# Mobile machine-tending robot

**Who needs it and why**
- Lathe builders and cell integrators sell it with their machines.
- Their customers run short batches on several CNC lathes and want one robot to serve them all.

**What it is**
- A mobile manipulator: a six-axis robot arm on a self-driving wheeled cabinet, with a gripper and a tray of parts.

**Targets**
- Volume: 100 a year.
- Payload: 10 kg, tool included, over the whole reach.
- Reach: a chuck 1,000 mm beyond the robot's own end and 1,000 mm above the floor.
- Parts: at least 30 steel rings, 36 mm outside, 22 mm bore, 16 mm high, 80 g each. People fill the tray by hand, 700 to 900 mm above the floor.
- Footprint: 1,350 x 700 mm at most. With the arm parked, it turns round in a 1.5 m aisle.
- Mass: 350 kg at most.
- Travel: 1.2 m/s, over 10 mm sills. It keeps its grip on the floor in 5 mm dips and stays upright with the arm stretched out.
- Run time: 6 hours a charge at an average draw of 450 W.

**Interfaces**
- Tool face: ISO 9409-1-50-4-M6.
- Supply: 48 V DC docking chargers.

**People and safety**
- People share the floor; ISO 3691-4 and ISO 10218-1 apply.
- It notices people who stand or lie in its way, and stops if it touches one.
- A stop control at each end. A trapped person can be freed while the stop stays latched.

**Environment and service**
- Coolant drips and steel chips.
- The buyer's technicians repair one joint, or change the battery, with hand tools.

**Our shop**
- We are a robot builder with a general metalworking shop.
- We pay for hard tooling only for small plastic and rubber parts. Assembly is by hand.

**Design reasoning**

## What 10 kg at full stretch asks

The worst pose is very nearly a straight, level arm with the tool pointing out. I estimate 7 kg for the wrists, 1.5 kg for the forearm, 4.7 kg for the elbow joint and 2 kg for the upper link.

- Shoulder: 9.81 x (10 x 1.42 + 7 x 1.28 + 1.5 x 0.95 + 4.7 x 0.65 + 2 x 0.34) = about 280 N m.
- Elbow: 9.81 x (10 x 0.77 + 7 x 0.63 + 1.5 x 0.30) = about 123 N m.
- Tipping: 28.3 kg m / 280 kg moves the centre of mass 101 mm aside. The nearest castor contact is 176 mm out (200 less 24 of trail). A hard stop on the shoulder's brake moves it 450 / (9.81 x 280) = 0.164 m, and the gear's friction can make that 0.164 / 0.74 = 0.22 m, past the castors. So the wheels may turn only with the arm parked, and a safe speed for the stretched arm has to be worked out.

## Where the arm and wheels stand

| Choice | Option | At the brief's limits | Result |
|---|---|---|---|
| Drive wheels | Near one end | Turning circle about 2,110 mm | Too wide |
| | Mid-length, steered by speed difference | 2 x (494 + 137) = 1,262 mm | Taken |
| Arm | Mid-deck | Fingertips 894 mm past the bumper | Too short |
| | 170 mm from one end | 1,491 - 207 = 1,284 mm | Taken |
| Wheel support | Rigid chassis | A drive wheel hangs over a 5 mm dip | No grip |
| | Sprung rockers | Both wheels stay pressed down | Taken |
| Link tubes | Aluminium, same section | 0.84 kg more, 5 N m more at the shoulder | Loses |
| | Carbon fibre | 1.14 kg for both | Taken |

The 30 kg battery lies low at the end opposite the arm. The deck is 780 mm high. Its lift-off tray has 35 pockets.

## Six joints from three drive sizes

Each joint is a cartridge of strain wave gear (100:1), frameless motor and brake, with two encoders behind it. A hollow gear lets the leads run inside. A planetary gear with 3 arcminutes of play would move the fingertips 1.3 mm at full stretch.

| Axis | Needs, N m | Rated / peak | Brake x 100 |
|---|---|---|---|
| Base | acceleration only | 178 / 433 | 450 |
| Shoulder | 280 | 178 / 433 | 450 |
| Elbow | 123 | 87 / 204 | 200 |
| Wrists | about 23 at most | 31 / 70 | 60 |

The large motor gives 2.4 x 100 x 0.74 = 178 N m. At the base that reaches 150°/s in under a second with the arm stretched. The shoulder and elbow exceed their rating with 10 kg at full stretch, so they may hold it only briefly. Longer holds go to the brakes, and the controller keeps each motor's root-mean-square torque within its rating. With the fitted tool and a ring, 2.1 kg, they need about 168 and 64 N m. That is within their ratings, though only just at the shoulder, so a long hold there is still to be tested. A larger gear would make every joint behind it carry more.

Twelve radial M5 screws join each large coupling: a hard stop's 450 / 0.74 = 608 N m about its axis puts 608 / (0.069 x 12) = 734 N on each, and the same moment as bending puts about twice that on the worst one. A straight driver reaches them, and a rubber band covers them.

The upper tube is 110 x 104 mm. The same stop bends it to 608,000 / 26,260 = 23 MPa. Its ends are bonded over 65 mm.

## Keeping both drive wheels on the floor

Each drive wheel shares a rocker with a front castor. A spring of 26.2 N/mm, pressed by 24 mm, gives 629 N. At the wheel that is 629 x 138 / 230 = 377 N, even if the castor carries nothing. Without springs the chassis would stand on four points, and a dip could unload one rocker.

Each wheel motor gives 1.27 x 20 x 0.9 = 23 N m, or 230 N at the tyre. At 1.5 m/s it turns at 2,865 of its 3,000 rpm.

## People in the way

Two scanners look out of a 40 mm slot between base and cabinet; two more look out at 122 mm height, for a person lying down. At 318 kg, the heavier estimate, the wheel brakes alone give 600 / 318 = 1.9 m/s². The bumpers have 25 mm of overtravel, so the scanners slow the robot to 0.2 m/s before contact: it then brakes within 0.2² / (2 x 1.9) = 11 mm, and 14 mm, or 70 ms, are left for switch and brakes to react. Such braking asks a grip of 300 / 377 = 0.8 where only the spring loads a tyre, so the wheel loads and the grip on a wet floor are still to be worked out. The robot turns on the spot, and a bare flank would strike a leg unnoticed, so a switching edge runs along each flank too, in series with a bumper. The low scanners see only out of the ends, and the upper ones look over a person who lies beside a flank, so the turning speed is always limited: the corners pass 631 mm from the middle, and it turns at no more than 0.2 / 0.631 = 0.32 rad/s, or 18° a second. With an estimated inertia of 45 kg m², the brakes slow the corners at 600 x 0.216 / 45 x 0.631 = 1.8 m/s², which again takes 11 mm. The controllers hold the limits that these notes set.

Each end has a recessed stop button. A stop drops two contactors. A held release button then feeds the arm's brakes through 10 ohm, which passes at most 48² / 40 = 58 W: enough to open brakes one at a time.

## Picking rings from a full tray

An open finger reaches 47 mm from the ring's centre, but the next ring starts at 42 mm along the tray's wider pitch and at 36 mm along the other. The gripper therefore works along the pockets' diagonal, where the next ring starts at 62 mm.

## Leads

The 48 V bus and its signal lead pass through the joints' bores, 26 mm in the large ones. The camera's cable runs outside in loops. While fitted, it limits the base and last wrist to 180° either way of the parked pose, and the other joints to 130°. The motors could take 2,460 W together and the bus passes 1,920 W, so the controller limits combined moves.

## What each piece is made of

| Pieces | Material | Process | What that asks |
|---|---|---|---|
| Frame | S235 tube | Sawn, welded | Arm seat faced after welding |
| Chassis plate, deck | S235, 8 and 4 mm | Laser-cut | Flat blanks |
| Panels, doors | DC01, 1.5 mm | Laser-cut; some folded or rolled | Relief slots at folds |
| Joint housings, elbow bend | A356 | Sand-cast, milled | 4 to 4.5 mm walls, one core |
| Foot, collar, sleeves, ferrules, casings | 6061 | Turned | Round shapes |
| Hubs; rotor shafts | 7075; 42CrMo4 | Turned | Steps in fitting order |
| Rockers, tool plate, fingers | 6061 | Milled | Few set-ups |
| Caps | PC-ABS | Moulded | 1° draft, 2.5 mm wall |
| Seals, bands | NBR | Moulded | They stretch off the mould |
| Tray, stops | Acetal | Milled | Open pockets |

A shoulder housing milled from solid would start as a 13 kg block. Four sand patterns cover all 600 housings a year. Gears, motors, brakes, bearings, carbon tubes, wheel drives, castors, battery, scanners and gripper are bought.

## Building and repairing it

1. Weld and coat the base frame; fit wheels, springs, battery and power units; close the panels.
2. Bolt on the cabinet and fit controls, shells and deck.
3. Build each cartridge on the bench and slide it into its housing from the output side.
4. Bond the links in a jig, then couple the arm from the foot outward, plug in the bus and close the caps.
5. Fit the tool and tray; calibrate.

To change a drive, the coupling on its output side is parted first. The battery slides out once the flank edge's lead is unplugged and an end cover and its bar are off. A tyre is slower: the wheel housing and spring yoke must come off too.

## Check against the brief

| Target | Verdict |
|---|---|
| 100 a year | Not shown: the processes suit it, but the shop's hours for 100 robots are still to be added up |
| 10 kg over the whole reach | Met for short holds; missed as a continuous load at full stretch, with 280 against 178 N m at the shoulder: it takes larger shoulder and elbow drives, or the buyer must be asked whether short holds are enough |
| Chuck 1,000 mm out, 1,000 mm high | Met: about 1,280 mm, shoulder at 938 mm |
| 30 rings, 700 to 900 mm high | Met: 35, tray top at 800 mm |
| Footprint | Met: 1,194 x 634 mm |
| 1.5 m aisle | Met: 1,262 mm |
| 350 kg | Met on estimate: 280 kg specified, about 318 kg by adding up the pieces; to be weighed |
| 1.2 m/s | Met: 1.5 m/s |
| 10 mm sills | To be tested: a 75 mm castor needs a push of 0.93 times its load, and the wheels' rated 460 N lifts only 460 / 0.93 = 495 N, their brief peak of 1,360 N up to 1,360 / 0.93 = 1,462 N if the tyres grip. The castors' loads and the tyres' grip must be worked out, and larger castors fitted if the push falls short |
| 5 mm dips, upright | Met statically: the spring still puts at least 330 N on the wheel, and the centre of mass moves 101 of 176 mm. Missed in a hard stop at full stretch, which can lift the castors: the safe speed is still to be worked out, and the model has the shoulder's full 150° a second |
| 6 hours | Met when new: 2,880 Wh / 450 W = 6.4 h; little left for ageing. Missed below 2,700 Wh, 94% of new, so a larger battery is needed, or the buyer's figure for an aged one |
| Tool face, 48 V dock | Met: four M6 on a 50 mm circle, 31.5 mm pilot; charging contacts for 60 V, 40 A |
| Stop control at each end | Met: one 40 mm button in each |
| Noticing people, stopping on touch | Missed for a person who lies beside a flank: no scanner sees there, so the robot notices only by touch as it turns. Low scanners that face sideways must be added. Else to be tested: switching edges cover the base's ends and flanks, but the arm has no touch sensor and senses contact from its motor currents. While it moves, the scanners' stop field covers its whole reach outside the lathe, and as far beyond as a person walks before it stops, plus an arm's length |
| Both safety standards, freeing a person | To be tested |
| Drips and chips | To be tested: foam mats cover the doors' vents, which would let chips in if open, and the joints are sealed. Even if clogged mats pass no air, the cabinet's 1.4 m² of skin sheds an estimated 110 W at 110 / (5.5 x 1.4) = 14 K above the room; the heat in the base is to be tested too |
| Field repair | To be tested with hand tools |

Two limits remain. A 5 mm dip can tilt the body by 5 / 400 = 0.7°, so docking places must be level, which the buyer has yet to confirm. The springs take load off the rear castors, so the braking ramp stays below an estimated 3.5 m/s², still to be tested.

design.py (build123d, millimetres) builds the pieces and their assembly, and ends with product, the parts list, where each made piece names the folder of its shop programs. Part 1 of 5:

FILE: design.py
"""Mobile manipulator for CNC tending: a six-axis arm with carbon fibre links on a cabinet that rides on a differential-drive base."""

from functools import cache
from math import atan, ceil, copysign, cos, degrees, pi, radians, sin, tan
from types import SimpleNamespace as Sizes

from build123d import *


# ---------------------------------------------------------------- body
LENGTH, WIDTH, CORNER = 1120, 560, 100
DECK_Z, FLOOR_Z, BASE_TOP_Z = 780, 472, 432  # top of the deck, underside of the cabinet, top of the base
CHASSIS_Z, CHASSIS_T = 100, 8
PLATE_T, RIM_H, RIM_T = 4, 16, 2  # the three dark plates and the rim under or on each, which clears the welded frame by 2.5 a side
SKIN, INSET, SEAM = 1.5, 3, 1  # white panels: thickness, step behind the rims, gap to a neighbour
EDGE_BREAK = 0.3  # brushed onto the cut edges of plates and panels, on the faces that a hand meets
SKIRT_Z = 35  # lower edge of the base covers
TUBE, RAIL_H, TUBE_WALL, CROSS_WALL = 30, 50, 3, 4  # frame tube 30 x 30 and 50 x 30
POST_X, DOOR_POST_X, CROSS_X = 445, 217, -265
SILL_W, SILL_T, SILL_HOLE = 40, 25, 12
END_BAR_Z, END_BAR_PITCH, END_BAR_THREADS, END_BAR_BORE = (150, 408), 16, {4: 10, 6: 14}, (11, 7)  # bar behind each end cover
SPACER_D, SPACER_Y, SPACER_H = 30, 150, FLOOR_Z - BASE_TOP_Z + PLATE_T
DUCT_X, DUCT_D, DUCT_WALL, DUCT_H = -300, 70, 2, FLOOR_Z - BASE_TOP_Z - 1
DUCT_HOLE, DUCT_BORE, DUCT_CIRCLES = 56, 50, (19, 10)  # its grommets, and the two rings in which the cables rise
TOP_SCREW_Y = 200
MOUNT_L, MOUNT_T, MOUNT_WINDOW, MOUNT_WINDOW_AT, MOUNT_THREAD = 220, 20, (130, 80), (20, 165), 10
FOOT_PLUG = Sizes(thread=20, pitch=1.5, d=28, h=45)  # the arm's connector, inside its foot
MOUNT_SCREWS = ((-485, 220), (-450, 173))
LUG_L, LUG_H, LUG_T = 230, 22, 3
COVER_SEAM_X = 449
CABINET_DOOR = Sizes(w=880, z0=520, z1=748, lock_x=408, lock_z=708, screw_x=96, screw_z=715, hook_x=415, vents=(-266, 266), vent_z=628, columns=6, rows=7)
BASE_DOOR = Sizes(w=420, z0=140, z1=397, lock_x=170, lock_z=360, screw_x=170, screw_z=148, hook_x=140, vents=(0,), vent_z=282, columns=6, rows=7)
DOOR_R, VENT_AF, VENT_PITCH = 8, 11.5, 16
FILTER_MAT = (120, 116, 6)  # behind each field of vents, about 10 past it all round
HOOK = Sizes(w=20, foot=24, reach=TUBE + 1, tip=7, r=1.5, play=0.3)  # two on each door; unlocked, it leans out and hangs on them
LOCK_D, LOCK_FLATS, LOCK_L, LOCK_CAM, LOCK_CAM_T = 19, 16, 32, 40, 2  # the cam closes behind a post
PANEL_SCREW, PANEL_HOLE = (3, 6), 4  # of the side panels, doors and shells
BUTTON_HOLE, BUTTON_Y, BUTTON_Z, BUTTON_L = 22.3, 100, 700, 36  # 22 mm buttons, socket and antenna in the ends
PROUD = 10  # nothing hard stands further out of an end, so the bumper leads by 30
STOP_CUP = Sizes(z=620, mouth=90, floor=70, depth=28, wall=3, flange=112, flange_t=5, pcd=103)  # round the stop button in each end
ANTENNA_D, ANTENNA_STUD = 46, 12
SHELL_SCREW = (450, 741)
SHELL_SCREW_Z, SHELL_PORT_Z = (530, 620), 700  # on the end post: the shell's screws, and the depth camera or a sounder
LAMP_D, LAMP_Z = 50, 620  # signal lamp in each end
FOLD_R, FOLD_RELIEF = 1.5, 2  # folded lower edges of the white panels
SIDE_FOLD, DOOR_SILL_FOLD = Sizes(half=370, reach=15), Sizes(half=397, reach=25, screws=(-330, 0, 330), screw_in=13.5)
HEADER_H = 25  # strip over each cabinet door, most of it behind the deck's rim
SEAM_SCREW_X, SEAM_SCREW_Z = 9.5, (CHASSIS_Z + 33, 260)  # either side of a post's middle; on the bottom rail and on the post
SIDE_SCREWS = [(POST_X - SEAM_SCREW_X, z) for z in SEAM_SCREW_Z] + [(DOOR_POST_X + SEAM_SCREW_X, SEAM_SCREW_Z[1])]
WING_SCREWS = [(POST_X + SEAM_SCREW_X, z) for z in SEAM_SCREW_Z]  # of an end cover, at each seam
COVER_SCREW_Z, PORT_Z, PORT_PITCH, PORT_HOLE = (170, 360), 230, 44, (32, 18)
SERVICE_AT = (-120, 355)  # wheel release key in one end cover, hand charger's socket in the other
BUMPER_Z, BUMPER_H, BUMPER_T, BUMPER_HOLE, LEAD_SLEEVE = 45, 45, 40, (60, 8), 8
FLANK_EDGE = Sizes(length=2 * (COVER_SEAM_X - SEAM), lead=8)  # between the bumpers; its lead to one of them lies so far off the panel
BUMPER_RAIL = Sizes(h=70, t=4, x=440, hole=12)  # backs the bumper and takes a jack
SCANNER_AT, SCANNER_D, SCANNER_HOOD, SCANNER_EAR = (497, 200), 70, 64, 43
LOW_SCANNER_X, SCAN_Z, SCAN_SLOT = 512, 122, (340, 26)  # one in each end sees a person who lies on the floor
GLAND_AT, GLAND_D = (-525, 170), 20
PORT_DEPTH = PROUD - 2  # depth camera, sounders and charging contacts
GEAR_PLATE, GEAR_PLATE_T, GEAR_PLATE_POSTS, GEAR_PLATE_RISE = (780, 440), 6, (460, 420), 10  # the door sills stand on like standoffs
BEND = 3.1  # least radius of a cable, in diameters

SIDE_Y = WIDTH / 2 - INSET - SKIN  # inner face of the side panels
END_X = LENGTH / 2 - INSET - SKIN
TUBE_Y = SIDE_Y - TUBE / 2
SPAN = 2 * (SIDE_Y - TUBE)  # between the long rails
CHASSIS_TOP = CHASSIS_Z + CHASSIS_T
SHELL_Z = (FLOOR_Z + PLATE_T + GEAR_PLATE_RISE, DECK_Z - PLATE_T - RIM_H - SEAM)  # the lower edge is caught behind the floor's rim
SHELL_SEAM_X = CABINET_DOOR.w / 2 - DOOR_R  # sill and header are parted from the shells at the door's corners
COVER_Z = (SKIRT_Z, BASE_TOP_Z - PLATE_T - RIM_H - SEAM)
HOOK_H = CHASSIS_TOP + RAIL_H - BASE_DOOR.z0  # from a door's lower edge to what its hooks lie over
END_STUB_L = END_X - POST_X - 1.5 * TUBE

# ---------------------------------------------------------------- running gear
WHEEL_D, WHEEL_W, WHEEL_Y, WHEEL_PCD, WHEEL_WEB = 200, 46, 216, 44, 8
WELL_L, WELL_Y, WELL_SHELF = 230, (15, 243), (65, 128)  # shelf: the corner of plate that carries a yoke post
SWING_Y, SWING_T, SWING_RING, SWING = 154, 40, 62, 3  # it rocks so many degrees either way
PIVOT, PIVOT_D, PIVOT_L, PIVOT_HEAD = (230, -36), 16, 60, (24, 10)  # pivot from the axle; shoulder screw ISO 7379
BUSH_D, BUSH_L, BUSH_FLANGE = 22, 13, (28, 3)
BEAM_H, BEAM_KNEE, NOSE_X, NOSE_SCREWS, NOSE_THREAD = 44, PIVOT[0] + 40, (312, 368), (36, 20), 20
STOP_REACH, STOP_R = 52, 10  # a hump on either side of the pivot meets the chassis plate
SPRING = Sizes(x=92, wire=5, d=35, coils=9, free=98)  # stands on each rocker between axle and pivot, and presses the drive wheel down
SPRING_SEAT = Sizes(d=SPRING.d + 1, depth=6, lead=0.5)  # its pockets in the rocker and the yoke
YOKE_SEAT = Sizes(d=SPACER_D + 0.5, depth=4, lead=0.5)  # locates the yoke on each post
YOKE = Sizes(length=2 * SWING_Y + 44, w=40, t=20, post_y=100, z=CHASSIS_TOP + SPACER_H - YOKE_SEAT.depth)  # bar over both springs, on two posts that are like the cabinet's spacers
SPRING_Z = (WHEEL_D / 2 + PIVOT[1] + BEAM_H / 2 - SPRING_SEAT.depth, YOKE.z + SPRING_SEAT.depth)
SPRING_L = SPRING_Z[1] - SPRING_Z[0]
CASTOR_PAD_T, PAD_WELL = 12, Sizes(x=(303, 498), y=(128, 245))
DRIVE_PILOT, DRIVE_FLANGE, DRIVE_FLANGE_T, DRIVE_PCD, DRIVE_L, DRIVE_OUT = 90, 120, 10, 106, 150, 60
DRIVE_RATIO, DRIVE_ROTOR = 20, Sizes(d=34, z=(-112, -62), shaft=14, gap=0.4)  # the motor's rotor, whose shaft is the gearbox's sun
DRIVE_WELL_Z = 4  # floor of the recess in which the gearbox's output turns
CLEVIS_L, CLEVIS_CHEEK, CLEVIS_GAP, CLEVIS_H, CLEVIS_FLOOR, CLEVIS_SCREW_X, CLEVIS_PIN = 50, 18, 46.5, 52, 8, 17, (6, 16)
CLEVIS_PIN_HOLE = 6.1  # in the chassis plate; it takes the jig's scatter
CASTOR_AT = (440, 200)
CASTOR = Sizes(d=75, w=32, plate=(100, 85), t=4, holes=(80, 60), trail=24, hub=36, axle=10, race=60, race_h=8)
CLEVIS_W, PIVOT_H = CLEVIS_GAP + 2 * CLEVIS_CHEEK, CHASSIS_Z - WHEEL_D / 2 - PIVOT[1]
PIVOT_SINK = CLEVIS_CHEEK + CLEVIS_GAP - PIVOT_L  # counterbore of the screw's head
ARCH = Sizes(x=119, top=222, t=2, r=2, foot=SIDE_Y - 1.5, screw=(80, TUBE_Y), gap=1, corner=0.5)  # housing over both wheel wells, 8 clear of a tyre that has rocked up
ARCH_LEAD = Sizes(y=SWING_Y + SWING_T / 2 - 135, z=192, hole=20, d=7)  # each wheel motor's cable passes its rear wall

# ---------------------------------------------------------------- electrical units
BATTERY, BATTERY_AT, BATTERY_SOCKET, BATTERY_GRIP = (300, 360, 172), Vector(285, 0, 146), (30, 24, 12), Sizes(w=150, reach=45, bar=12, z=140)
BATTERY_SOCKETS = {name: Vector(-110, 36 * (k - 2.5), BATTERY[2] + BATTERY_SOCKET[2]) for k, name in enumerate(("data", "switch", "dock", "charger", "minus", "plus"))}
SLIDE = Sizes(length=400, h=53, t=19, rail=40, web=4, x=320, outer=(-170, 0, 170), inner=(-150, -35, 80), access=11)  # the battery's telescopic slides, and their screws
CARRIER, FLOOR_BEAM_X = Sizes(h=60, t=4, r=4, foot=44, screw=27, play=2.2), (135, 280)  # play: how far a carrier can be set in or out on its slots
CARRIER_Y, SLIDE_Z = BATTERY[1] / 2 + SLIDE.t, CHASSIS_TOP + TUBE + CARRIER.h / 2
TRUNK = Sizes(length=910, w=75, h=50, wall=2, pitch=25, slot=12, root=6, bead=(0.6, 3), lid=1.5, leg=5.5, play=0.1, lane=8)  # slotted wiring duct under the cross rails
LEFT_TRUNK, RIGHT_TRUNK = (Sizes(y=side * 160, top=BASE_TOP_Z - PLATE_T - RAIL_H, screws=(-POST_X, 0, POST_X)) for side in (1, -1))
CABINET_TRUNK = Sizes(y=-60, top=DECK_Z - PLATE_T - RAIL_H, screws=(CROSS_X, 0, POST_X))
LOW_LEADS = Sizes(at=(485, 80), hole=25, bore=11, clip=(512, 170), rise=(532, 212))  # leads of a bumper and a low scanner: up through the chassis plate, a clip, and up the corner
CLIP = Sizes(d=10, wall=2.3, w=12, t=1.8, screw=13, end=19)
UNIT_FOOT, UNIT_FOOT_T, SOCKET = 14, 2, (14, 12, 8)
BASE_UNITS = {  # name: size, places on the chassis, sockets on its top
    "Wheel servo drive": ((110, 170, 45), [(-262, 140)], "plus torque_off right left arm_plus speed command release arm_minus logic minus"),
    "Safety controller": ((110, 170, 55), [(-262, -140)], "scanner1 scanner0 precharge logic low1 low0 bumper1 bumper0 coil1 stop0 stop1 arm network torque_off coil0 speed"),
    "Contactor": ((46, 60, 70), [(-385, 11), (-385, -79)], "out tap coil in"),
    "Precharge relay": ((46, 50, 40), [(-385, -140)], "in coil out"),
    "Fuse holder": ((60, 90, 35), [(-385, 118)], "out plus converter release minus return"),
}
CABINET_UNITS = {
    "Arm controller": ((400, 200, 190), [(-25, 100)], "safety network logic handle button release plus minus bus"),
    "Computer": ((190, 150, 60), [(-110, -140)], "logic network depth camera"),
    "Navigation controller": ((70, 150, 100), [(80, -140)], "logic network battery wheels antenna lamp0 lamp1 sounder0 sounder1"),
    "Converter": ((90, 150, 40), [(200, -125)], "out in"),
    "Network switch": ((60, 150, 35), [(310, -140)], "logic computer navigation arm safety scanner0 scanner1 low0 low1"),
    "Release relay": ((46, 50, 40), [(350, 170)], "in coil out"),
    "Branch fuses": ((60, 130, 45), [(280, 70)], "safety wheels computer navigation switch in arm"),
}

# ---------------------------------------------------------------- on the deck
TRAY, TRAY_X, TRAY_R = (370, 460, 20), 375, 6
POCKET_D, POCKET_DEPTH, POCKET_LEAD, POCKET_GRID, POCKET_PITCH = 36.5, 8, 2, (5, 7), (60, 54)
GRIP_NOTCH = (146, 24, 10)
TRAY_PIN = Sizes(d=10, h=9, thread=6, x=-150, y=200, hole=10.1, depth=11, slot=14)  # two in the deck, under the tray
TRAY_STOP, TRAY_STOP_X, TRAY_STOP_Y = (20, 44, 36), 172, (-200, 0, 200)
TRAY_STOP_PITCH, STOP_BORE, STOP_PLAY, STOP_LEAD = 16, (8, 6), 1, 2
BLANK = (36, 22, 16)  # the rings that it carries to the machine
FILLED = [(0, row) for row in range(7)] + [(1, 0), (1, 1), (1, 2), (2, 0)]
TARGET, TARGET_AT = (80, 64, 2), (-20, -133)
HANDLE, HANDLE_AT, HANDLE_TURN = (150, 72, 34), (-208, 45), -65
MAGNET = (30, 4)  # in the handle's back

# ---------------------------------------------------------------- arm
ARM_X = -390
SHOULDER_H, UPPER_ARM, FOREARM = 163, 647, 600
SHOULDER_OFFSET, ELBOW_OFFSET, WRIST_OFFSET, WRIST_PITCH, FLANGE_REACH = 197, 128, 131, 102.5, 94
SLEW, LEAN, DROOP = -14, 6.5, 18
RATIO = 100
FIT, SLIP, PRESS, BOND = 0.06, 0.02, 0.02, 0.15  # on the diameter: pilots, bearing and bonded seats, dowels and bushes; glue line of the tubes a side
BAND_T, BAND_GRIP, RUN_GAP, LEDGE = 2, 0.021, 0.5, 3  # a band is moulded about 2% under its seat
PIN_FLOAT = 0.5  # the pin of a coupling or hub lies in a slot that leaves it so much either way
CORD, GLAND = 1.5, (1.2, 2.1)  # O-ring of each coupling, and its rabbet
CAP_WALL, CAP_LIP, CAP_BEAD, CAP_GAP, CAP_FLOOR, CAP_DRAFT = 2.5, 3, 3, 1.35, 3, 1
CAP_ROOT_R = CAP_WALL / 2  # where a cap's posts meet its wall and roof
GASKET = 2  # foam strip in each cap, squeezed to CAP_GAP
THIRDS = (60, 180, 300)  # cap screws and board posts, from the branch

# The three sizes of joint. z runs along the axis from the reducer's seat toward the output; the branch points along +x.
# dog: drive pin, with how far it stands out; steady: rear bearing of the output tube
LARGE = Sizes(
    name="Large", d=154, wall=4.5, branch_z=-57, skirt=23, seat=16, window=70, blend=4, rim=(-100, -139), cap_top=-154, cap_r=6,
    cap_screw=(4, 12), cap_circle=69, boss=12, pilot=138, hub_top=40, hub_floor=5.5, hub_rim=12, radial=(5, 16, 12), radial_z=33.5, band=16.5, pin=(5, 16),
    gear=32, flange=147, flange_t=11, flange_pcd=132, flange_screws=(5, 20, 12), flange_start=15, body=115, depth=32.5, out_z=25, out_d=97, out_pcd=72, out_screws=(5, 12, 12),
    bore=36, input=44, input_d=54, input_z=-41.5, cup=62, cup_floor=2.5, grub=4, input_pcd=45, dog=(4, 10, 4), lead=6, lead_angle=135,
    stator=85, stack=23, stack_z=-49.5, winding=5.5, gap_d=63, rotor=51, casing=91, casing_flange=4, casing_pcd=103, casing_screws=(4, 10, 6), back=(-80, -90),
    bearing=(45, 58, 7), brake=(91, 18, 68), brake_circle=39, brake_screw=(4, 20), tube=(32, 26), steady=(30, 37, 4), board=100, arch=21, wires=(4, 4), press=0.04,
    rated=178, peak=433, grams=Sizes(case=3060, output=900, input=400, stack=290, winding=170, rotor=190, brake=430, disc=50, bearing=40))
MEDIUM = Sizes(
    name="Medium", d=122, wall=4, branch_z=-42, skirt=20, seat=13, window=50, blend=2.5, rim=(-80, -107), cap_top=-138, cap_r=5,
    cap_screw=(3, 12), cap_circle=55, boss=8.5, pilot=108, hub_top=34, hub_floor=4.5, hub_rim=8, radial=(4, 12, 10), radial_z=28, band=13, pin=(4, 12),
    gear=25, flange=114, flange_t=9, flange_pcd=102, flange_screws=(4, 16, 12), flange_start=15, body=90, depth=27.5, out_z=21, out_d=76, out_pcd=57, out_screws=(4, 10, 12),
    bore=29, input=35, input_d=42, input_z=-36, cup=50, cup_floor=2, grub=4, input_pcd=35.5, dog=(3, 8, 3), lead=5, lead_angle=143,
    stator=70, stack=18, stack_z=-43, winding=5, gap_d=51, rotor=40, casing=76, casing_flange=3, casing_pcd=83, casing_screws=(3, 8, 6), back=(-68, -77),
    bearing=(35, 47, 7), brake=(76, 15, 55), brake_circle=32, brake_screw=(3, 16), tube=(22, 16), steady=(20, 27, 4), board=100, arch=21, wires=(2, 4), press=0.03,
    rated=87, peak=204, grams=Sizes(case=1560, output=470, input=210, stack=160, winding=100, rotor=105, brake=260, disc=30, bearing=30))
SMALL = Sizes(
    name="Small", d=90, wall=4, branch_z=-27, skirt=19, seat=10, window=30, blend=2, rim=(-61, -75), cap_top=-96, cap_r=4,
    cap_screw=(2.5, 8), cap_circle=39.5, boss=7.5, pilot=78, hub_top=31, hub_floor=3, hub_rim=7, radial=(3, 10, 8), radial_z=25, band=9, pin=(3, 10),
    gear=17, flange=82, flange_t=7, flange_pcd=74, flange_screws=(3, 12, 8), flange_start=0, body=66, depth=18.5, out_z=20, out_d=54, out_pcd=40, out_screws=(3, 8, 12),
    bore=19, input=24, input_d=32, input_z=-26.5, cup=38, cup_floor=1.5, grub=3, input_pcd=24.5, dog=(2.5, 8, 1.5), lead=2.5, lead_angle=22.5,
    stator=50, stack=14, stack_z=-29, winding=4, gap_d=36, rotor=28, casing=54, casing_flange=3, casing_pcd=60, casing_screws=(2.5, 8, 4), back=(-48, -53),
    bearing=(25, 32, 4), brake=(65, 10, 38), brake_circle=22.5, brake_screw=(2.5, 10), tube=(16, 13), steady=(15, 21, 4), board=72, arch=9, wires=(2, 2), press=0.025,
    rated=31, peak=70, grams=Sizes(case=600, output=200, input=90, stack=65, winding=40, rotor=42, brake=150, disc=12, bearing=8))
SPIGOT, WAVE_T, STATOR_RIM = 2, 1, 2  # pilots of the reducer; wave spring; bare rim of the stator
LEAD_WALL = 0.8  # between the stator's shoulder and the hole for its lead
SEAL = Sizes(wall=1.4, shelf=5, lip=3.5, tip=1.2, grip=0.15, preload=0.5)  # lip seal in each running gap
LEAD_NOTCH = Sizes(d=8, depth=3)  # in the reducer's seat, where the brake leaves the motor's lead no room to pass
RING_D, RING_T, RING_GAP = 54.5, 4, 1.3  # nonius rings of 64 and 63 pole pairs, each 0.4 over its read head: the motor's is set by its shim, the output's with a feeler gauge
SHIM_T, SHIM_W = 0.5, 1.5  # picked in steps of 0.05 from 0.1 to 1, by the depth from the standoffs' ends to the shaft's shoulder
RING_SCREW, RING_ANGLE, RING_FLAT = (2.5, 4), 150, 0.3  # set screw of the output's ring, where the slanted rim lets a key in, and its flat on the tube
BOARD_T, POST_CIRCLE, POSTS, POST_AF, POST_STUD = 1.6, 30, (6, 9), 4, 5
BOARD_HOLE, BOARD_FLAT, BOARD_CLEAR, ENCODER_BORE = 2.7, 5, 2.2, 34  # a board is cut back where the bus passes, and round the cap's posts
BOARD_BORES = {100: 20, 72: 14}  # the bus's plugs pass
MOTOR_PEGS, MOTOR_PEG_D = {100: [(-4, -31.8), (-4, -43.2)], 72: [(17.4, -15)]}, 3  # holes for the pegs of the motor's socket
ENCODER_SOCKET, SENSOR_CIRCLE = (0, 31), 24.3
DRIVER_SOCKETS = {  # middle of each keyed socket; those that lie flat have the way they open, and the distance to their mouth
    100: dict(bore=(0, -38, 90, 10), branch=(22.5, -13.5, 0, 10), fused=(-30, -12, 0, 8), motor=(-1, 37.5, 180, 12),
              bore_signal=(-19, 2), branch_signal=(29, -28), brake=(-43, 9), encoder=(-36, 21)),
    72: dict(bore=(0, -25.5, 90, 8), branch=(17.5, 0, 0, 8), fused=(-26.5, 12), motor=(17, 15, 0, 6),
             bore_signal=(-13, -26), branch_signal=(25, -11.5), brake=(-16.5, 25), encoder=(-3, 31))}
SIGNAL_D = 2  # four cores: 24 V and CAN
BUS_TIE_W, BUS_TIE_Z = 3.6, 3  # behind the brake's front face

for s in (LARGE, MEDIUM, SMALL):
    s.neck = s.d - 2 * BAND_T  # outside of a branch or socket
    s.socket = s.hub_top - s.skirt - RUN_GAP  # depth of a socket
    s.screw_in = s.hub_top - s.radial_z  # radial screws, from the socket's shoulder
    s.slant = degrees(atan((s.rim[0] - s.rim[1]) / s.d))
    s.boss_z = s.rim[0] + 2
    s.bearing_z = s.back[1] + WAVE_T  # rear face of the rotor bearing
    s.brake_z = s.back[1] - s.brake[1]
    s.brake_seat, s.ring_seat, s.tube_seat = s.bearing[0] - 1, s.bearing[0] - 2, s.tube[0] - 1
    s.shaft_bore, s.lead_hole = s.steady[1] - 2, max(s.lead + 1, 4.5)
    s.dog_hole = (s.dog[0] + 0.1, s.dog[2] + 0.3)
    s.encoder_z = s.brake_z - POSTS[0]  # front faces of the two boards
    s.driver_z = s.encoder_z - BOARD_T - POSTS[1]
    s.ring_z = (s.encoder_z + RING_GAP, s.encoder_z - BOARD_T - RING_GAP - RING_T)  # rear faces of the motor's and the output's ring
    s.shim_z = s.ring_z[0] + RING_T + SHIM_T  # the shaft's shoulder

# Each housing: its size, and how far the shoulder of its socket lies from its axis.
SHOULDER_HOUSING = (LARGE, SHOULDER_OFFSET + LARGE.branch_z - LARGE.hub_top)
ELBOW_HOUSING = (MEDIUM, 80.5)
WRIST_HOUSING = (SMALL, WRIST_PITCH + SMALL.branch_z - SMALL.hub_top)
LONG_WRIST_HOUSING = (SMALL, WRIST_OFFSET + SMALL.branch_z - SMALL.hub_top)

FOOT_D, FOOT_T, FOOT_PCD, FOOT_PIN = 200, 16, 176, (8, 24)
FOOT_SEAT = Sizes(d=FOOT_D + 2, depth=0.5)  # faced into the mounting plate on the welded frame
FOOT_Z = DECK_Z - PLATE_T - FOOT_SEAT.depth
FOOT_H = SHOULDER_H + LARGE.branch_z - LARGE.hub_top  # to the shoulder of its socket
UPPER_TUBE, FORE_TUBE = Sizes(d=110, bore=104, length=390, lap=65, ferrule=(116, 20)), Sizes(d=88, bore=82, length=425, lap=50, ferrule=(93, 12))
COLLAR_H, SLEEVE_WALL = 42, 3
UPPER_SLEEVE_H = UPPER_ARM - SHOULDER_HOUSING[1] - COLLAR_H - UPPER_TUBE.length - ELBOW_HOUSING[1]
ELBOW = Sizes(centre=(86, 35), d=(116, 89), wall=4.5, collar=91, tube_x=92, bore=73, ledge=7, sections=5)
ELBOW_Z = ELBOW_OFFSET + MEDIUM.branch_z  # the forearm's axis
FORE_SLEEVE_H = FOREARM - ELBOW.tube_x - FORE_TUBE.length - WRIST_HOUSING[1]
DRESS_D, TIE_W, TIE_T = 10, 8, 1.2  # outer cable and its straps
UPPER_TIES, FORE_TIES = (215, 497), (215, 415, 490)

# ---------------------------------------------------------------- tool; z runs down from the flange's face
ISO_FLANGE = Sizes(d=63, pcd=50, pilot=31.5, pilot_depth=6, pin=6, boss=7, floor=14)  # ISO 9409-1-50-4-M6
FLANGE_H = FLANGE_REACH + SMALL.branch_z - SMALL.hub_top  # from the shoulder of its socket
TOOL_PORT_Z = 12
TOOL_PLATE = Sizes(d=88, t=10, tongue=56, reach=172, spigot=4, r=8, counterbore=(11, 6.5))
GRIPPER = Sizes(side=60, length=96, flange=88, flange_t=6, pcd=78, spread=20, turn=225, guide=13, jaw=(18, 22, 10), jaw_x=21, stroke=9, rack=(42, 10.5, 3.5))
FINGER = Sizes(w=22, length=40, root=18, floor=10, pad=(26, 18), screw_y=5.5, counterbore=7.5)
VEE_W, VEE_ANGLE = 19, 120  # groove in each finger, which centres the ring
CAMERA_X, CAMERA, CAMERA_SCREWS, LENS = 125, (44, 44, 42), 34, (32, 30)
LIGHT, LIGHT_POST, LIGHT_POST_X = (100, 50, 20), 50, 38
ANCHOR = Sizes(x=(105, 160), foot=22, h=43, t=2, r=2, screws=(112, 148), eye=16)
ANCHOR_BORE = 9  # of its grommet, which grips the outer cable

PITCH = {2.5: 0.45, 3: 0.5, 4: 0.7, 5: 0.8, 6: 1, 8: 1.25, 10: 1.5, 12: 1.75}
TAP_DRILL = {2.5: 2.05, 3: 2.5, 4: 3.3, 5: 4.2, 6: 5, 8: 6.8, 10: 8.5, 12: 10.2}
DRILL_POINT = 0.3  # in diameters
CLEAR = {2.5: 2.9, 3: 3.4, 4: 4.5, 5: 5.5, 6: 6.6, 8: 9, 10: 11}
HEAD = {2.5: (4.5, 2), 3: (5.5, 2.5), 4: (7, 3), 5: (8.5, 4), 6: (10, 5), 8: (13, 6), 10: (16, 8)}  # ISO 4762 head and key
BUTTON_HEAD = {3: (5.7, 2), 4: (7.6, 2.5), 8: (14, 5)}  # ISO 7380
SUNK, SUNK_SEAT = 2.24, 0.2  # ISO 10642 head, in diameters; how far it lies below the face
UP, DOWN = (Align.CENTER, Align.CENTER, Align.MIN), (Align.CENTER, Align.CENTER, Align.MAX)
X, Y, Z = Vector(1, 0, 0), Vector(0, 1, 0), Vector(0, 0, 1)
FLIP = Rot(180, 0, 0)


# ================================================================ features
def bevelled(corners):
    """The points of an outline; a third number chamfers that corner."""
    points = []
    for k, (a, b, *edge) in enumerate(corners):
        for other in (corners[k - 1], corners[(k + 1) % len(corners)]) if edge else ():
            way = Vector(other[0] - a, other[1] - b).normalized() * edge[0]
            points.append((a + way.X, b + way.Y))
        points += [] if edge else [(a, b)]
    return points


def section(corners, plane=Plane.XZ):
    with BuildSketch(plane) as sketch:
        Polygon(*bevelled(corners), align=None)
    return sketch.sketch


def polar(r, angle, z=0):
    return Vector(r * cos(radians(angle)), r * sin(radians(angle)), z)


def ring_of(pcd, count, z=0, start=None):
    """Points on a bolt circle; the first lies half a pitch from +x unless told."""
    return [polar(pcd / 2, (180 / count if start is None else start) + 360 * k / count, z) for k in range(count)]


def grid(a, b, z=0, x=0, y=0):
    return [Vector(x + i * a / 2, y + j * b / 2, z) for i, j in ((-1, -1), (1, -1), (1, 1), (-1, 1))]


def facing(point, way):
    """A place whose z points along way."""
    return Plane(point, z_dir=way).location


def barrel(d, z0, z1, mode=Mode.ADD):
    with Locations((0, 0, min(z0, z1))):
        Cylinder(d / 2, abs(z1 - z0), align=UP, mode=mode)


def drill(places, d, depth):
    with Locations(*places):
        Cylinder(d / 2, depth, align=DOWN, mode=Mode.SUBTRACT)


def drilled_past(d):
    return round(2 * PITCH[d] + 0.2, 1)


def tap_blind(places, d, depth):
    drill(places, d, depth)
    drill(places, TAP_DRILL[d], depth + drilled_past(d))


def countersink(places, d):
    with Locations(*places):
        Cone(CLEAR[d] / 2 - 0.2, SUNK * d / 2 + 0.2, (SUNK * d - CLEAR[d]) / 2 + 0.4, align=DOWN, mode=Mode.SUBTRACT)


def break_edges(*skin):
    """Chamfers the cut edges of a sheet's outer faces; screw holes keep their whole seat."""
    edges = [edge for face in skin for edge in face.edges()]
    chamfer([edge for edge in edges if edges.count(edge) == 1 and not (edge.is_closed and edge.radius < PANEL_HOLE)], EDGE_BREAK)


def coupling_places(s, d, z):
    """The radial screws of a coupling on diameter d at height z, and its locating pin."""
    count = s.radial[2]
    return [facing(p + Z * z, p) for p in ring_of(d, count)], [Plane(polar(d / 2, 360 / count, z), x_dir=Z, z_dir=polar(1, 360 / count)).location]


def pin_slot(s, at):
    """The pin only clocks a piece; a coupling's shoulder or a hub's pilot places it."""
    with BuildSketch(Plane(at)) as slot:
        SlotCenterToCenter(2 * PIN_FLOAT, s.pin[0] + SLIP)
    return slot.sketch


def socket_holes(s, at):
    """at: the socket's shoulder, z toward its mouth."""
    screws, pin = ([at * place for place in places] for places in coupling_places(s, s.neck, s.screw_in))
    drill(screws, CLEAR[s.radial[0]], (s.neck - s.pilot) / 2 + 1)
    countersink(screws, s.radial[0])
    extrude(pin_slot(s, *pin), -(s.neck - s.pilot) / 2 - 1, mode=Mode.SUBTRACT)


def spigot_holes(s, at):
    """at: the face of the spigot that meets the shoulder, z into the spigot."""
    screws, pin = ([at * place for place in places] for places in coupling_places(s, s.pilot, s.screw_in))
    drill(screws, s.radial[0], s.hub_rim + 1)
    drill(pin, s.pin[0] - PRESS, s.hub_rim + 1)


def spigot_outline(s):
    """The end of a tube fitting that enters a socket, from its bore outward, with the O-ring's rabbet."""
    r = (s.pilot - FIT) / 2
    return [(s.pilot / 2 - s.hub_rim, 0, 0.5), (s.pilot / 2 - GLAND[0], 0, 0.3), (s.pilot / 2 - GLAND[0], GLAND[1]), (r, GLAND[1], 0.3), (r, s.socket + RUN_GAP)]


# ================================================================ joints: made pieces
def rim_plane(s):
    """The slanted seam between housing and cap, z toward the cap."""
    return Plane((0, 0, sum(s.rim) / 2), x_dir=(cos(radians(s.slant)), 0, -sin(radians(s.slant))), z_dir=(-sin(radians(s.slant)), 0, -cos(radians(s.slant))))


def socket_place(s, shoulder):
    return Plane((shoulder, 0, s.branch_z), x_dir=Z, z_dir=X).location


def cap_screw_points(s, z):
    return [polar(s.cap_circle, angle, z) for angle in THIRDS]


def flange_screw_points(s, z=0):
    return ring_of(s.flange_pcd, s.flange_screws[2], z, s.flange_start)


def lead_notch_points(s):
    """The motor's lead lies on the brake's rim while that passes the reducer's seat; only the small joint needs a notch for it."""
    return [polar(s.body / 2 + LEAD_NOTCH.depth - LEAD_NOTCH.d / 2, s.lead_angle)] if s.brake[0] + 2 * s.lead > s.body - 1 else []


def housing_skin(s, shoulder, stock=0):
    """Barrel and branch, blended; the barrel runs on past its slanted rim."""
    with BuildPart() as skin:
        barrel(s.d, s.rim[1] - 10 - stock, s.skirt + stock)
        with Locations(socket_place(s, 0)):
            Cylinder(s.neck / 2, shoulder + s.socket + stock, align=UP)
        fillet([e for e in skin.edges() if e.geom_type not in (GeomType.CIRCLE, GeomType.LINE)], s.blend)
    return skin.part


def housing_room(s, shoulder, past=20):
    """What the core leaves open: the barrel behind the reducer's seat, the pocket of the branch, and the window between them."""
    inner, seat = s.d / 2 - s.wall, s.body / 2 - 2
    with BuildPart() as room:
        pocket, mouth = s.neck / 2 - s.wall, s.pilot / 2 - LEDGE
        revolve(section([(0, 0), (0, pocket), (shoulder - 5, pocket, 0.9 * (pocket - mouth)), (shoulder - 5, mouth), (shoulder + s.socket + past, mouth), (shoulder + s.socket + past, 0)], Plane.XY.offset(s.branch_z)), Axis((0, 0, s.branch_z), X))
        barrel(s.d + 1, s.cap_top, s.skirt, Mode.SUBTRACT)
        with Locations(socket_place(s, 0)):
            Cylinder(s.window / 2, s.d / 2 + 2, align=UP)
        with BuildPart():
            revolve(section([(0, s.rim[1] - past), (inner, s.rim[1] - past), (inner, -s.seat, 2), (seat, -s.seat), (seat, 2), (s.flange / 2 - 1.5, 2, 2), (s.flange / 2 - 1.5, s.skirt + past), (0, s.skirt + past)]), Axis.Z)
            with Locations(*cap_screw_points(s, s.boss_z - 2)):  # bosses for the cap screws
                Cylinder(s.boss / 2, s.cap_screw[1] + 5, align=UP, mode=Mode.SUBTRACT)
    return room.part


def spot_d(s):
    return s.boss + 1


@cache
def make_housing(which):
    """Cast T housing: the drive goes in from the front, the cap closes the back, and the branch takes the next link."""
    s, shoulder = HOUSINGS[which]
    with BuildPart() as housing:
        add(housing_skin(s, shoulder))
        split(bisect_by=rim_plane(s), keep=Keep.BOTTOM)
        add(housing_room(s, shoulder), mode=Mode.SUBTRACT)
        revolve(section([(0, -s.seat - 1), (s.body / 2, -s.seat - 1), (s.body / 2, 0, 0.5), (s.flange / 2 + 0.5, 0), (s.flange / 2 + 0.5, s.skirt), (0, s.skirt)]), Axis.Z, mode=Mode.SUBTRACT)
        with Locations(socket_place(s, shoulder)):
            Cylinder(s.pilot / 2, s.socket, align=UP, mode=Mode.SUBTRACT)
            with Locations((0, 0, s.socket)):  # lead-in
                Cone(s.pilot / 2, s.pilot / 2 + 0.5, 0.5, align=DOWN, mode=Mode.SUBTRACT)
        drill(flange_screw_points(s), s.flange_screws[0], s.seat + 1)
        for notch in lead_notch_points(s):
            drill([notch], LEAD_NOTCH.d, s.seat + 1)
        with Locations(*cap_screw_points(s, s.boss_z)):
            Cylinder(spot_d(s) / 2, s.boss_z - s.rim[1], align=DOWN, mode=Mode.SUBTRACT)
        drill([Pos(p) * FLIP for p in cap_screw_points(s, s.boss_z)], s.cap_screw[0], s.cap_screw[1] + 4)
        socket_holes(s, socket_place(s, shoulder))
    return housing.part


HOUSINGS = {"shoulder": SHOULDER_HOUSING, "elbow": ELBOW_HOUSING, "wrist": WRIST_HOUSING, "long wrist": LONG_WRIST_HOUSING}


def tapered(d, z, z0, z1, slope=1, mode=Mode.ADD):
    """A drafted barrel from z0 up to z1 that is d across at z; it widens upward for slope 1."""
    with Locations((0, 0, z0)):
        Cone(*[d / 2 + slope * (end - z) * tan(radians(CAP_DRAFT)) for end in (z0, z1)], z1 - z0, align=UP, mode=mode)


def cap_skin(s):
    rim, middle = rim_plane(s), sum(s.rim) / 2
    with BuildPart() as skin:
        tapered(s.d, middle, s.cap_top, s.rim[0] + 10)
        fillet(skin.edges().group_by(Axis.Z)[0], s.cap_r)
        with BuildPart():  # bead
            tapered(s.d + 2 * CAP_BEAD, middle, s.rim[1] - 10, s.rim[0] + 10)
            split(bisect_by=rim.offset(CAP_GAP + CAP_WALL), keep=Keep.BOTTOM)
        split(bisect_by=rim.offset(-CAP_LIP), keep=Keep.TOP)
        r = s.cap_circle - s.boss / 2 - 3
        revolve(section([(r, s.cap_top), (r - 0.3, s.cap_top + 0.4), (r - 1.3, s.cap_top + 0.4), (r - 1.6, s.cap_top)]), Axis.Z, mode=Mode.SUBTRACT)  # ring round the field
    return skin.part


def cap_wells(s):
    """The wells in which the screw heads lie."""
    with BuildPart() as wells:
        with Locations(*cap_screw_points(s, 0)):
            tapered(HEAD[s.cap_screw[0]][0] + 0.7, s.boss_z - CAP_FLOOR, s.cap_top, s.boss_z - CAP_FLOOR, -1)
    return wells.part


def make_cap(s):
    """Closes the back of a joint; its bead laps over the slanted rim, and three posts seat on the housing's bosses."""
    middle = sum(s.rim) / 2
    with BuildPart() as cap:
        add(cap_skin(s))
        with BuildPart(mode=Mode.SUBTRACT) as room:
            tapered(s.d - 2 * CAP_WALL, middle, s.cap_top + CAP_WALL, s.boss_z)
            fillet(room.edges().group_by(Axis.Z)[0], s.cap_r - CAP_WALL + 0.5)
            with BuildSketch(Plane.XY.offset(s.boss_z)):  # webs from the posts to the wall
                with PolarLocations(s.cap_circle + s.boss / 2, len(THIRDS), THIRDS[0]):
                    SlotCenterToCenter(s.boss, s.boss)
            extrude(amount=s.cap_top - s.boss_z, taper=-CAP_DRAFT, mode=Mode.SUBTRACT)
            fillet([edge for edge in room.edges(Select.NEW) if edge.center().Z < s.rim[0]], CAP_ROOT_R)
        with BuildPart(mode=Mode.SUBTRACT):
            tapered(s.d + 2, middle, s.rim[1] - 10, s.rim[0] + 12)
            split(bisect_by=rim_plane(s).offset(CAP_GAP), keep=Keep.BOTTOM)
        with BuildPart():  # the posts run on past the rim
            with Locations(*cap_screw_points(s, 0)):
                tapered(s.boss, s.boss_z, s.rim[1] - 10, s.boss_z, -1)
            split(bisect_by=rim_plane(s).offset(CAP_GAP), keep=Keep.BOTTOM)
        drill(cap_screw_points(s, s.boss_z), CLEAR[s.cap_screw[0]], CAP_FLOOR)
        add(cap_wells(s), mode=Mode.SUBTRACT)
    return cap.part


def make_gasket(s):
    """Stuck into the cap's rabbet; drawn at its free height."""
    r = s.d / 2 + 0.65
    with BuildPart() as gasket:
        add(make_sleeve(2 * (r - GASKET), 2 * r, s.rim[1] - 10, s.rim[0] + 10))
        split(bisect_by=rim_plane(s).offset(CAP_GAP), keep=Keep.BOTTOM)
        split(bisect_by=rim_plane(s).offset(CAP_GAP - GASKET), keep=Keep.TOP)
    return gasket.part


def band_bore(s):
    return round(s.neck - min(s.neck * BAND_GRIP, 2.5), 1)


def make_band(s):
    """Rubber band over the screw heads of a coupling; z = 0 at the socket's mouth."""
    # drawn as moulded; stretched onto its seat it stands about 1 mm prouder
    with BuildPart() as band:
        revolve(section([(band_bore(s) / 2, 0), (s.d / 2, 0, 0.5), (s.d / 2, -s.band, 0.5), (band_bore(s) / 2, -s.band)]), Axis.Z)
    return band.part


def seal_shelf_z(s):
    return s.skirt + RUN_GAP - SEAL.lip


def make_seal(s):
    """Pressed into the housing's skirt down to the reducer's flange; its greased lip runs on the mouth of the next socket, and is drawn free."""
    bore, shelf, top = s.flange / 2 + 0.5, seal_shelf_z(s), s.skirt + RUN_GAP + SEAL.preload
    r, root, tip = bore + SEAL.grip, bore - SEAL.shelf, bore - 0.6
    with BuildPart() as seal:
        revolve(section([(r - SEAL.wall, s.flange_t), (r, s.flange_t, 0.3), (r, shelf), (root + SEAL.wall, shelf), (tip, top), (tip - SEAL.tip, top), (root, shelf),
                         (root, shelf - SEAL.wall), (r - SEAL.wall, shelf - SEAL.wall, 0.5)]), Axis.Z)
    return seal.part


def hub_outline(s):
    r, floor, rim, pilot = (s.pilot - FIT) / 2, s.out_z + s.hub_floor, s.pilot / 2 - s.hub_rim, (s.input + 8 - FIT) / 2
    low, rabbet = s.out_z - SPIGOT + 0.3, s.pilot / 2 - GLAND[0]
    return [(s.tube_seat / 2, low, 0.3), (pilot, low, 0.3), (pilot, s.out_z), (r, s.out_z, 0.5), (r, s.hub_top - GLAND[1], 0.3), (rabbet, s.hub_top - GLAND[1]),
            (rabbet, s.hub_top, 0.3), (rim, s.hub_top, 0.5), (rim, floor), (s.tube_seat / 2, floor, 0.3)]


def hub_spigot(s):
    return Pos(0, 0, s.hub_top) * FLIP


def hub_pin_point(s, z):
    return polar(s.out_pcd / 2, 0, z)


def make_hub(s):
    """Screwed to the reducer's output; the next link's socket slides over it. Its pilot centres it, and a radial slot takes the dowel."""
    with BuildPart() as hub:
        revolve(section(hub_outline(s)), Axis.Z)
        drill(ring_of(s.out_pcd, s.out_screws[2], s.out_z + s.hub_floor), CLEAR[s.out_screws[0]], s.hub_floor)
        extrude(pin_slot(s, Pos(hub_pin_point(s, s.out_z))), s.hub_floor, mode=Mode.SUBTRACT)
        spigot_holes(s, hub_spigot(s))
    return hub.part


def output_tube_outline(s):
    r, seat, journal, bore = s.tube[0] / 2, (s.tube_seat + s.press) / 2, (s.steady[0] - SLIP) / 2, s.tube[1] / 2
    top, neck, shoulder, end = s.out_z + s.hub_floor, s.out_z - SPIGOT + 0.3, s.ring_z[0] + s.steady[2] + 1, s.ring_z[1]
    return [(bore, end, 0.3), (journal, end, 0.3), (journal, shoulder), (r, shoulder), (r, neck), (seat, neck), (seat, top, 0.3), (bore, top, 0.3)]


def ring_flat_place(s):
    return Pos(0, 0, s.ring_z[1]) * ring_screw_place(s.steady[0] / 2 - RING_FLAT)


def make_output_tube(s):
    """Runs back through the rotor to a bearing in its end, lines the cable bore and carries the output's encoder ring."""
    with BuildPart() as tube:
        revolve(section(output_tube_outline(s)), Axis.Z)
        with Locations(Pos(ring_flat_place(s).position) * Rot(0, 0, RING_ANGLE)):
            Box(1, s.steady[0], RING_T, align=(Align.MIN, Align.CENTER, Align.CENTER), mode=Mode.SUBTRACT)
    return tube.part


def dog_points(s, z):
    """Two of the six threads in the end of the reducer's input take the drive pins."""
    return ring_of(s.input_pcd, 2, z, 135)


def grub_z(s):
    return (s.input_z - s.depth - SPIGOT - 0.5) / 2


def grub_places(s):
    return [facing(polar(s.cup / 2, angle, grub_z(s)), polar(1, angle)) for angle in (0, 90)]


def rotor_shaft_outline(s):
    front, floor, stack_end = -s.depth - SPIGOT - 0.5, s.input_z - s.cup_floor, s.stack_z - s.stack
    bearing, hub_z, ring_z = s.bearing_z + s.bearing[2], s.back[1] - 0.5, s.ring_z[0]
    collar, rotor, shoulder, journal = s.rotor / 2 + 1.5, (s.rotor - 2 * SLIP) / 2, s.bearing[0] / 2 + 0.8, (s.bearing[0] + PRESS / 2) / 2
    brake, ring = (s.brake_seat + s.press) / 2, (s.ring_seat - 2 * SLIP) / 2
    steady, steady_z = (s.steady[1] + SLIP) / 2, ring_z + s.steady[2]
    return [(s.shaft_bore / 2, steady_z), (steady, steady_z), (steady, ring_z, 0.3),
            (ring, ring_z, 0.3), (ring, s.shim_z), (brake, s.shim_z), (brake, hub_z), (journal, hub_z), (journal, bearing), (shoulder, bearing),
            (shoulder, stack_end), (rotor, stack_end, 0.3), (rotor, s.stack_z), (collar, s.stack_z), (collar, floor), (s.cup / 2, floor, 0.3), (s.cup / 2, front, 0.3),
            ((s.input_d + SLIP) / 2, front, 0.3), ((s.input_d + SLIP) / 2, s.input_z), (s.shaft_bore / 2, s.input_z, 0.3)]


def make_rotor_shaft(s):
    """Stepped hollow shaft: two pins drive its cup on the reducer's input, and set screws keep it on; rotor, bearing, brake disc and encoder ring go on from the rear."""
    with BuildPart() as shaft:
        revolve(section(rotor_shaft_outline(s)), Axis.Z)
        drill(grub_places(s), s.grub, (s.cup - s.input_d) / 2 + 1)
        drill(dog_points(s, s.input_z), *s.dog_hole)
        with Locations(*dog_points(s, s.input_z - s.dog_hole[1])):
            Cone(0, s.dog_hole[0] / 2, DRILL_POINT * s.dog_hole[0], align=DOWN, mode=Mode.SUBTRACT)
    return shaft.part

def casing_outline(s):
    front, flange, stack_end = -s.depth, -s.depth - s.casing_flange, s.stack_z - s.stack
    seat, rim, bearing = (s.stator + 2 * SLIP) / 2, s.stator / 2 - STATOR_RIM + 0.5, (s.bearing[1] + SLIP) / 2
    return [(bearing, s.back[1], 0.3), (s.casing / 2, s.back[1], 0.5), (s.casing / 2, flange), (s.body / 2 - 0.5, flange, 0.3), (s.body / 2 - 0.5, front, 0.3),
            (seat, front, 0.5), (seat, stack_end), (rim, stack_end), (rim, s.back[0]), (bearing, s.back[0], 0.3)]


def lead_place(s):
    """The motor's leads leave the casing here."""
    return facing(polar(s.casing / 2, s.lead_angle, s.stack_z - s.stack - LEAD_WALL - s.lead_hole / 2), polar(1, s.lead_angle))


def brake_screw_points(s, z):
    return [polar(s.brake_circle, angle + 60, z) for angle in THIRDS]


def make_casing(s):
    """Holds the stator and the rotor's bearing, with the brake on its back."""
    with BuildPart() as casing:
        revolve(section(casing_outline(s)), Axis.Z)
        drill(ring_of(s.casing_pcd, s.casing_screws[2], -s.depth), CLEAR[s.casing_screws[0]], s.casing_flange)
        drill(brake_screw_points(s, s.back[0]), s.brake_screw[0], s.back[0] - s.back[1])
        drill([lead_place(s)], s.lead_hole, (s.casing - s.stator) / 2 + STATOR_RIM)
    return casing.part


def post_points(z=0):
    return [polar(POST_CIRCLE, angle, z) for angle in THIRDS]


def make_board(s, bore, pegs=()):
    with BuildPart() as board:
        with BuildSketch():
            Circle(s.board / 2)
            with Locations((s.board / 2 - BOARD_FLAT, 0)):
                Rectangle(s.board, s.board, align=(Align.MIN, Align.CENTER), mode=Mode.SUBTRACT)
            with Locations(*cap_screw_points(s, 0)):
                Circle(s.boss / 2 + BOARD_CLEAR, mode=Mode.SUBTRACT)
            Circle(bore / 2, mode=Mode.SUBTRACT)
        extrude(amount=BOARD_T)
        drill(post_points(BOARD_T), BOARD_HOLE, BOARD_T)
        if pegs:
            drill([Vector(*peg, BOARD_T) for peg in pegs], MOTOR_PEG_D, BOARD_T)
    return board.part


def make_driver_board(s):
    """Lies with its sockets toward the cap; the elbow's board serves the large joints too."""
    return make_board(s, BOARD_BORES[s.board], MOTOR_PEGS[s.board])


def make_encoder_board():
    """One read head on each face. The rings' poles are 1.28 wide, so a ring's field has died away at the other's head."""
    return make_board(SMALL, ENCODER_BORE)


# ================================================================ joints: bought pieces
def reducer_thread(s):
    return s.out_screws[1] - s.hub_floor + 1.5


def make_reducer_case(s):
    with BuildPart() as case:
        r = (s.body - SLIP) / 2
        revolve(section([(s.input_d / 2 + 1, -s.depth - SPIGOT), (s.stator / 2, -s.depth - SPIGOT, 0.3), (s.stator / 2, -s.depth), (r, -s.depth, 0.8), (r, 0), (s.flange / 2, 0), (s.flange / 2, s.flange_t),
                         (r, s.flange_t), (r, s.out_z - 1, 0.8), (s.out_d / 2 + 0.4, s.out_z - 1), (s.out_d / 2 + 0.4, 2), (s.input / 2 + 0.4, 2), (s.input / 2 + 0.4, -s.depth + 1), (s.input_d / 2 + 1, -s.depth + 1)]), Axis.Z)
        drill(flange_screw_points(s, s.flange_t), CLEAR[s.flange_screws[0]], s.flange_t)
        drill([Pos(p) * FLIP for p in ring_of(s.casing_pcd, s.casing_screws[2], -s.depth)], s.casing_screws[0], s.casing_screws[1])
    return case.part


def make_reducer_output(s):
    with BuildPart() as output:
        revolve(section([(s.input / 2 + 0.4, 2.3), (s.out_d / 2, 2.3), (s.out_d / 2, s.out_z, 0.5), (s.input / 2 + 4, s.out_z, 0.3), (s.input / 2 + 4, s.out_z - SPIGOT), (s.input / 2 + 0.4, s.out_z - SPIGOT)]), Axis.Z)
        drill(ring_of(s.out_pcd, s.out_screws[2], s.out_z), s.out_screws[0], reducer_thread(s))
        drill([hub_pin_point(s, s.out_z)], s.pin[0] + SLIP, s.pin[1] - s.hub_floor)
    return output.part


def make_reducer_input(s):
    with BuildPart() as shaft:
        revolve(section([(s.bore / 2, s.input_z), (s.input_d / 2, s.input_z, 0.5), (s.input_d / 2, -s.depth + 0.6), (s.input / 2, -s.depth + 0.6), (s.input / 2, s.out_z - SPIGOT - 1), (s.bore / 2, s.out_z - SPIGOT - 1)]), Axis.Z)
        drill([Pos(p) * FLIP for p in dog_points(s, s.input_z)], s.dog[0], s.dog[1] - s.dog[2] + 1)
    return shaft.part


def make_stator(s):
    with BuildPart() as stator:
        add(make_sleeve(s.gap_d, s.stator, s.stack_z - s.stack, s.stack_z, 0.3))
        with BuildSketch(Plane.XY.offset(s.stack_z - s.stack - s.winding)):  # twelve coils, standing out at both ends
            with PolarLocations((s.stator + s.gap_d) / 4 - STATOR_RIM / 2 + 0.8, 12):
                RectangleRounded((s.stator - s.gap_d) / 2 - STATOR_RIM - 2, s.gap_d / 5, 1)
        extrude(amount=s.stack + 2 * s.winding)
    return stator.part


def make_sleeve(bore, d, z0, z1, edge=0):
    with BuildPart() as sleeve:
        barrel(d, z0, z1)
        barrel(bore, z0, z1, Mode.SUBTRACT)
        if edge:
            chamfer(sleeve.edges().filter_by(GeomType.CIRCLE), edge)
    return sleeve.part


def make_rotor(s):
    return make_sleeve(s.rotor, s.gap_d - 1.2, s.stack_z - s.stack, s.stack_z, 0.3)


def race(size):
    return 0.16 * (size[1] - size[0])


def ball_path(size, z, play=0):
    """The ring of balls, drawn as one torus."""
    with BuildPart() as balls:
        with Locations((0, 0, z + size[2] / 2)):
            Torus((size[0] + size[1]) / 4, 0.9 * race(size) + play)
    return balls.part


def make_inner_ring(size, z):
    with BuildPart() as ring:
        add(make_sleeve(size[0], size[0] + 2 * race(size), z, z + size[2], 0.15))
        add(ball_path(size, z, 0.03), mode=Mode.SUBTRACT)
    return ring.part


def make_outer_ring(size, z):
    r, land, shield, top = size[1] / 2, size[1] / 2 - race(size), size[0] / 2 + race(size) + 0.1, z + size[2]
    with BuildPart() as ring:
        revolve(section([(r, z), (r, top), (land, top), (land, top - 0.3), (shield, top - 0.3), (shield, z + 0.3), (land, z + 0.3), (land, z)]), Axis.Z)
        add(ball_path(size, z))
    return ring.part


def make_wave_spring(s):
    """Drawn as fitted; it stands 2 mm high when free."""
    return make_sleeve(s.bearing[1] - 2 * race(s.bearing) - 1, s.bearing[1] - 0.3, s.back[1], s.bearing_z)


def brake_head_z(s):
    return s.brake_z + s.brake_screw[0] + 2


def make_brake(s):
    """Friction plate, armature and magnet body round the disc."""
    d, _, disc = s.brake
    with BuildPart() as brake:
        barrel(d, s.brake_z, s.back[1])
        barrel(s.brake_seat + 4, s.brake_z, s.back[1], Mode.SUBTRACT)
        barrel(disc + 1, s.back[1] - 3.9, s.back[1] - 1.5, Mode.SUBTRACT)
        drill(brake_screw_points(s, s.back[1]), CLEAR[s.brake_screw[0]], s.brake[1])
        drill(brake_screw_points(s, brake_head_z(s)), HEAD[s.brake_screw[0]][0] + 0.6, s.brake[1])
        drill([Pos(p) * FLIP for p in post_points(s.brake_z)], 2.5, POST_STUD + 1)
    return brake.part


def make_brake_disc(s):
    with BuildPart() as disc:
        barrel(s.brake[2], s.back[1] - 3.7, s.back[1] - 1.7)
        barrel(s.brake_seat + 1, s.brake_z, s.back[1], Mode.SUBTRACT)
        add(make_sleeve(s.brake_seat, s.brake_seat + 3, s.back[1] - 9.5, s.back[1] - 0.5, 0.15))
    return disc.part


def make_encoder_ring(bore):
    return make_sleeve(bore, RING_D, 0, RING_T, 0.15)


def make_ring_shim(s):
    return make_sleeve(s.ring_seat, s.ring_seat + 2 * SHIM_W, s.shim_z - SHIM_T, s.shim_z)


def ring_screw_place(r):
    return facing(polar(r, RING_ANGLE, RING_T / 2), polar(1, RING_ANGLE))


def make_output_ring(s):
    """A set screw holds it on the tube's flat, so that it comes off when the drive is changed."""
    with BuildPart() as ring:
        add(make_encoder_ring(s.steady[0]))
        drill([ring_screw_place(RING_D / 2)], RING_SCREW[0], (RING_D - s.steady[0]) / 2 + 1)
    return ring.part


def make_o_ring(s):
    with BuildPart() as ring:
        Torus(s.pilot / 2 - GLAND[0] + CORD / 2, CORD / 2)
    return ring.part


def bundle_d(wire):
    """Of two power wires and the signal lead."""
    return 2 * wire + 0.5


def make_bus_bush(s):
    """Grips the bus in the driver board's bore, so that no twist reaches the plugs."""
    return make_grommet(BOARD_BORES[s.board], bundle_d(s.wires[0]), BOARD_T)


def make_bus_tie(s):
    """Holds the bus of the branch on the brake."""
    return make_cable_tie(s.brake[0], bundle_d(s.wires[1]), BUS_TIE_W, 270)


# ================================================================ links
def foot_outline():
    s, top = LARGE, FOOT_H + LARGE.socket
    return [(s.pilot / 2 - LEDGE, 0, 1), (FOOT_D / 2, 0, 0.5), (FOOT_D / 2, FOOT_T, 2), (s.neck / 2, FOOT_T, 2), (s.neck / 2, top), (s.pilot / 2, top, 0.5), (s.pilot / 2, FOOT_H), (s.pilot / 2 - LEDGE, FOOT_H, 0.3)]


def foot_slot():
    """The second dowel only clocks the foot."""
    with BuildSketch() as slot:
        with Locations((-FOOT_PCD / 2, 0)):
            SlotOverall(FOOT_PIN[0] + 4, FOOT_PIN[0] + FIT)
    return slot.sketch
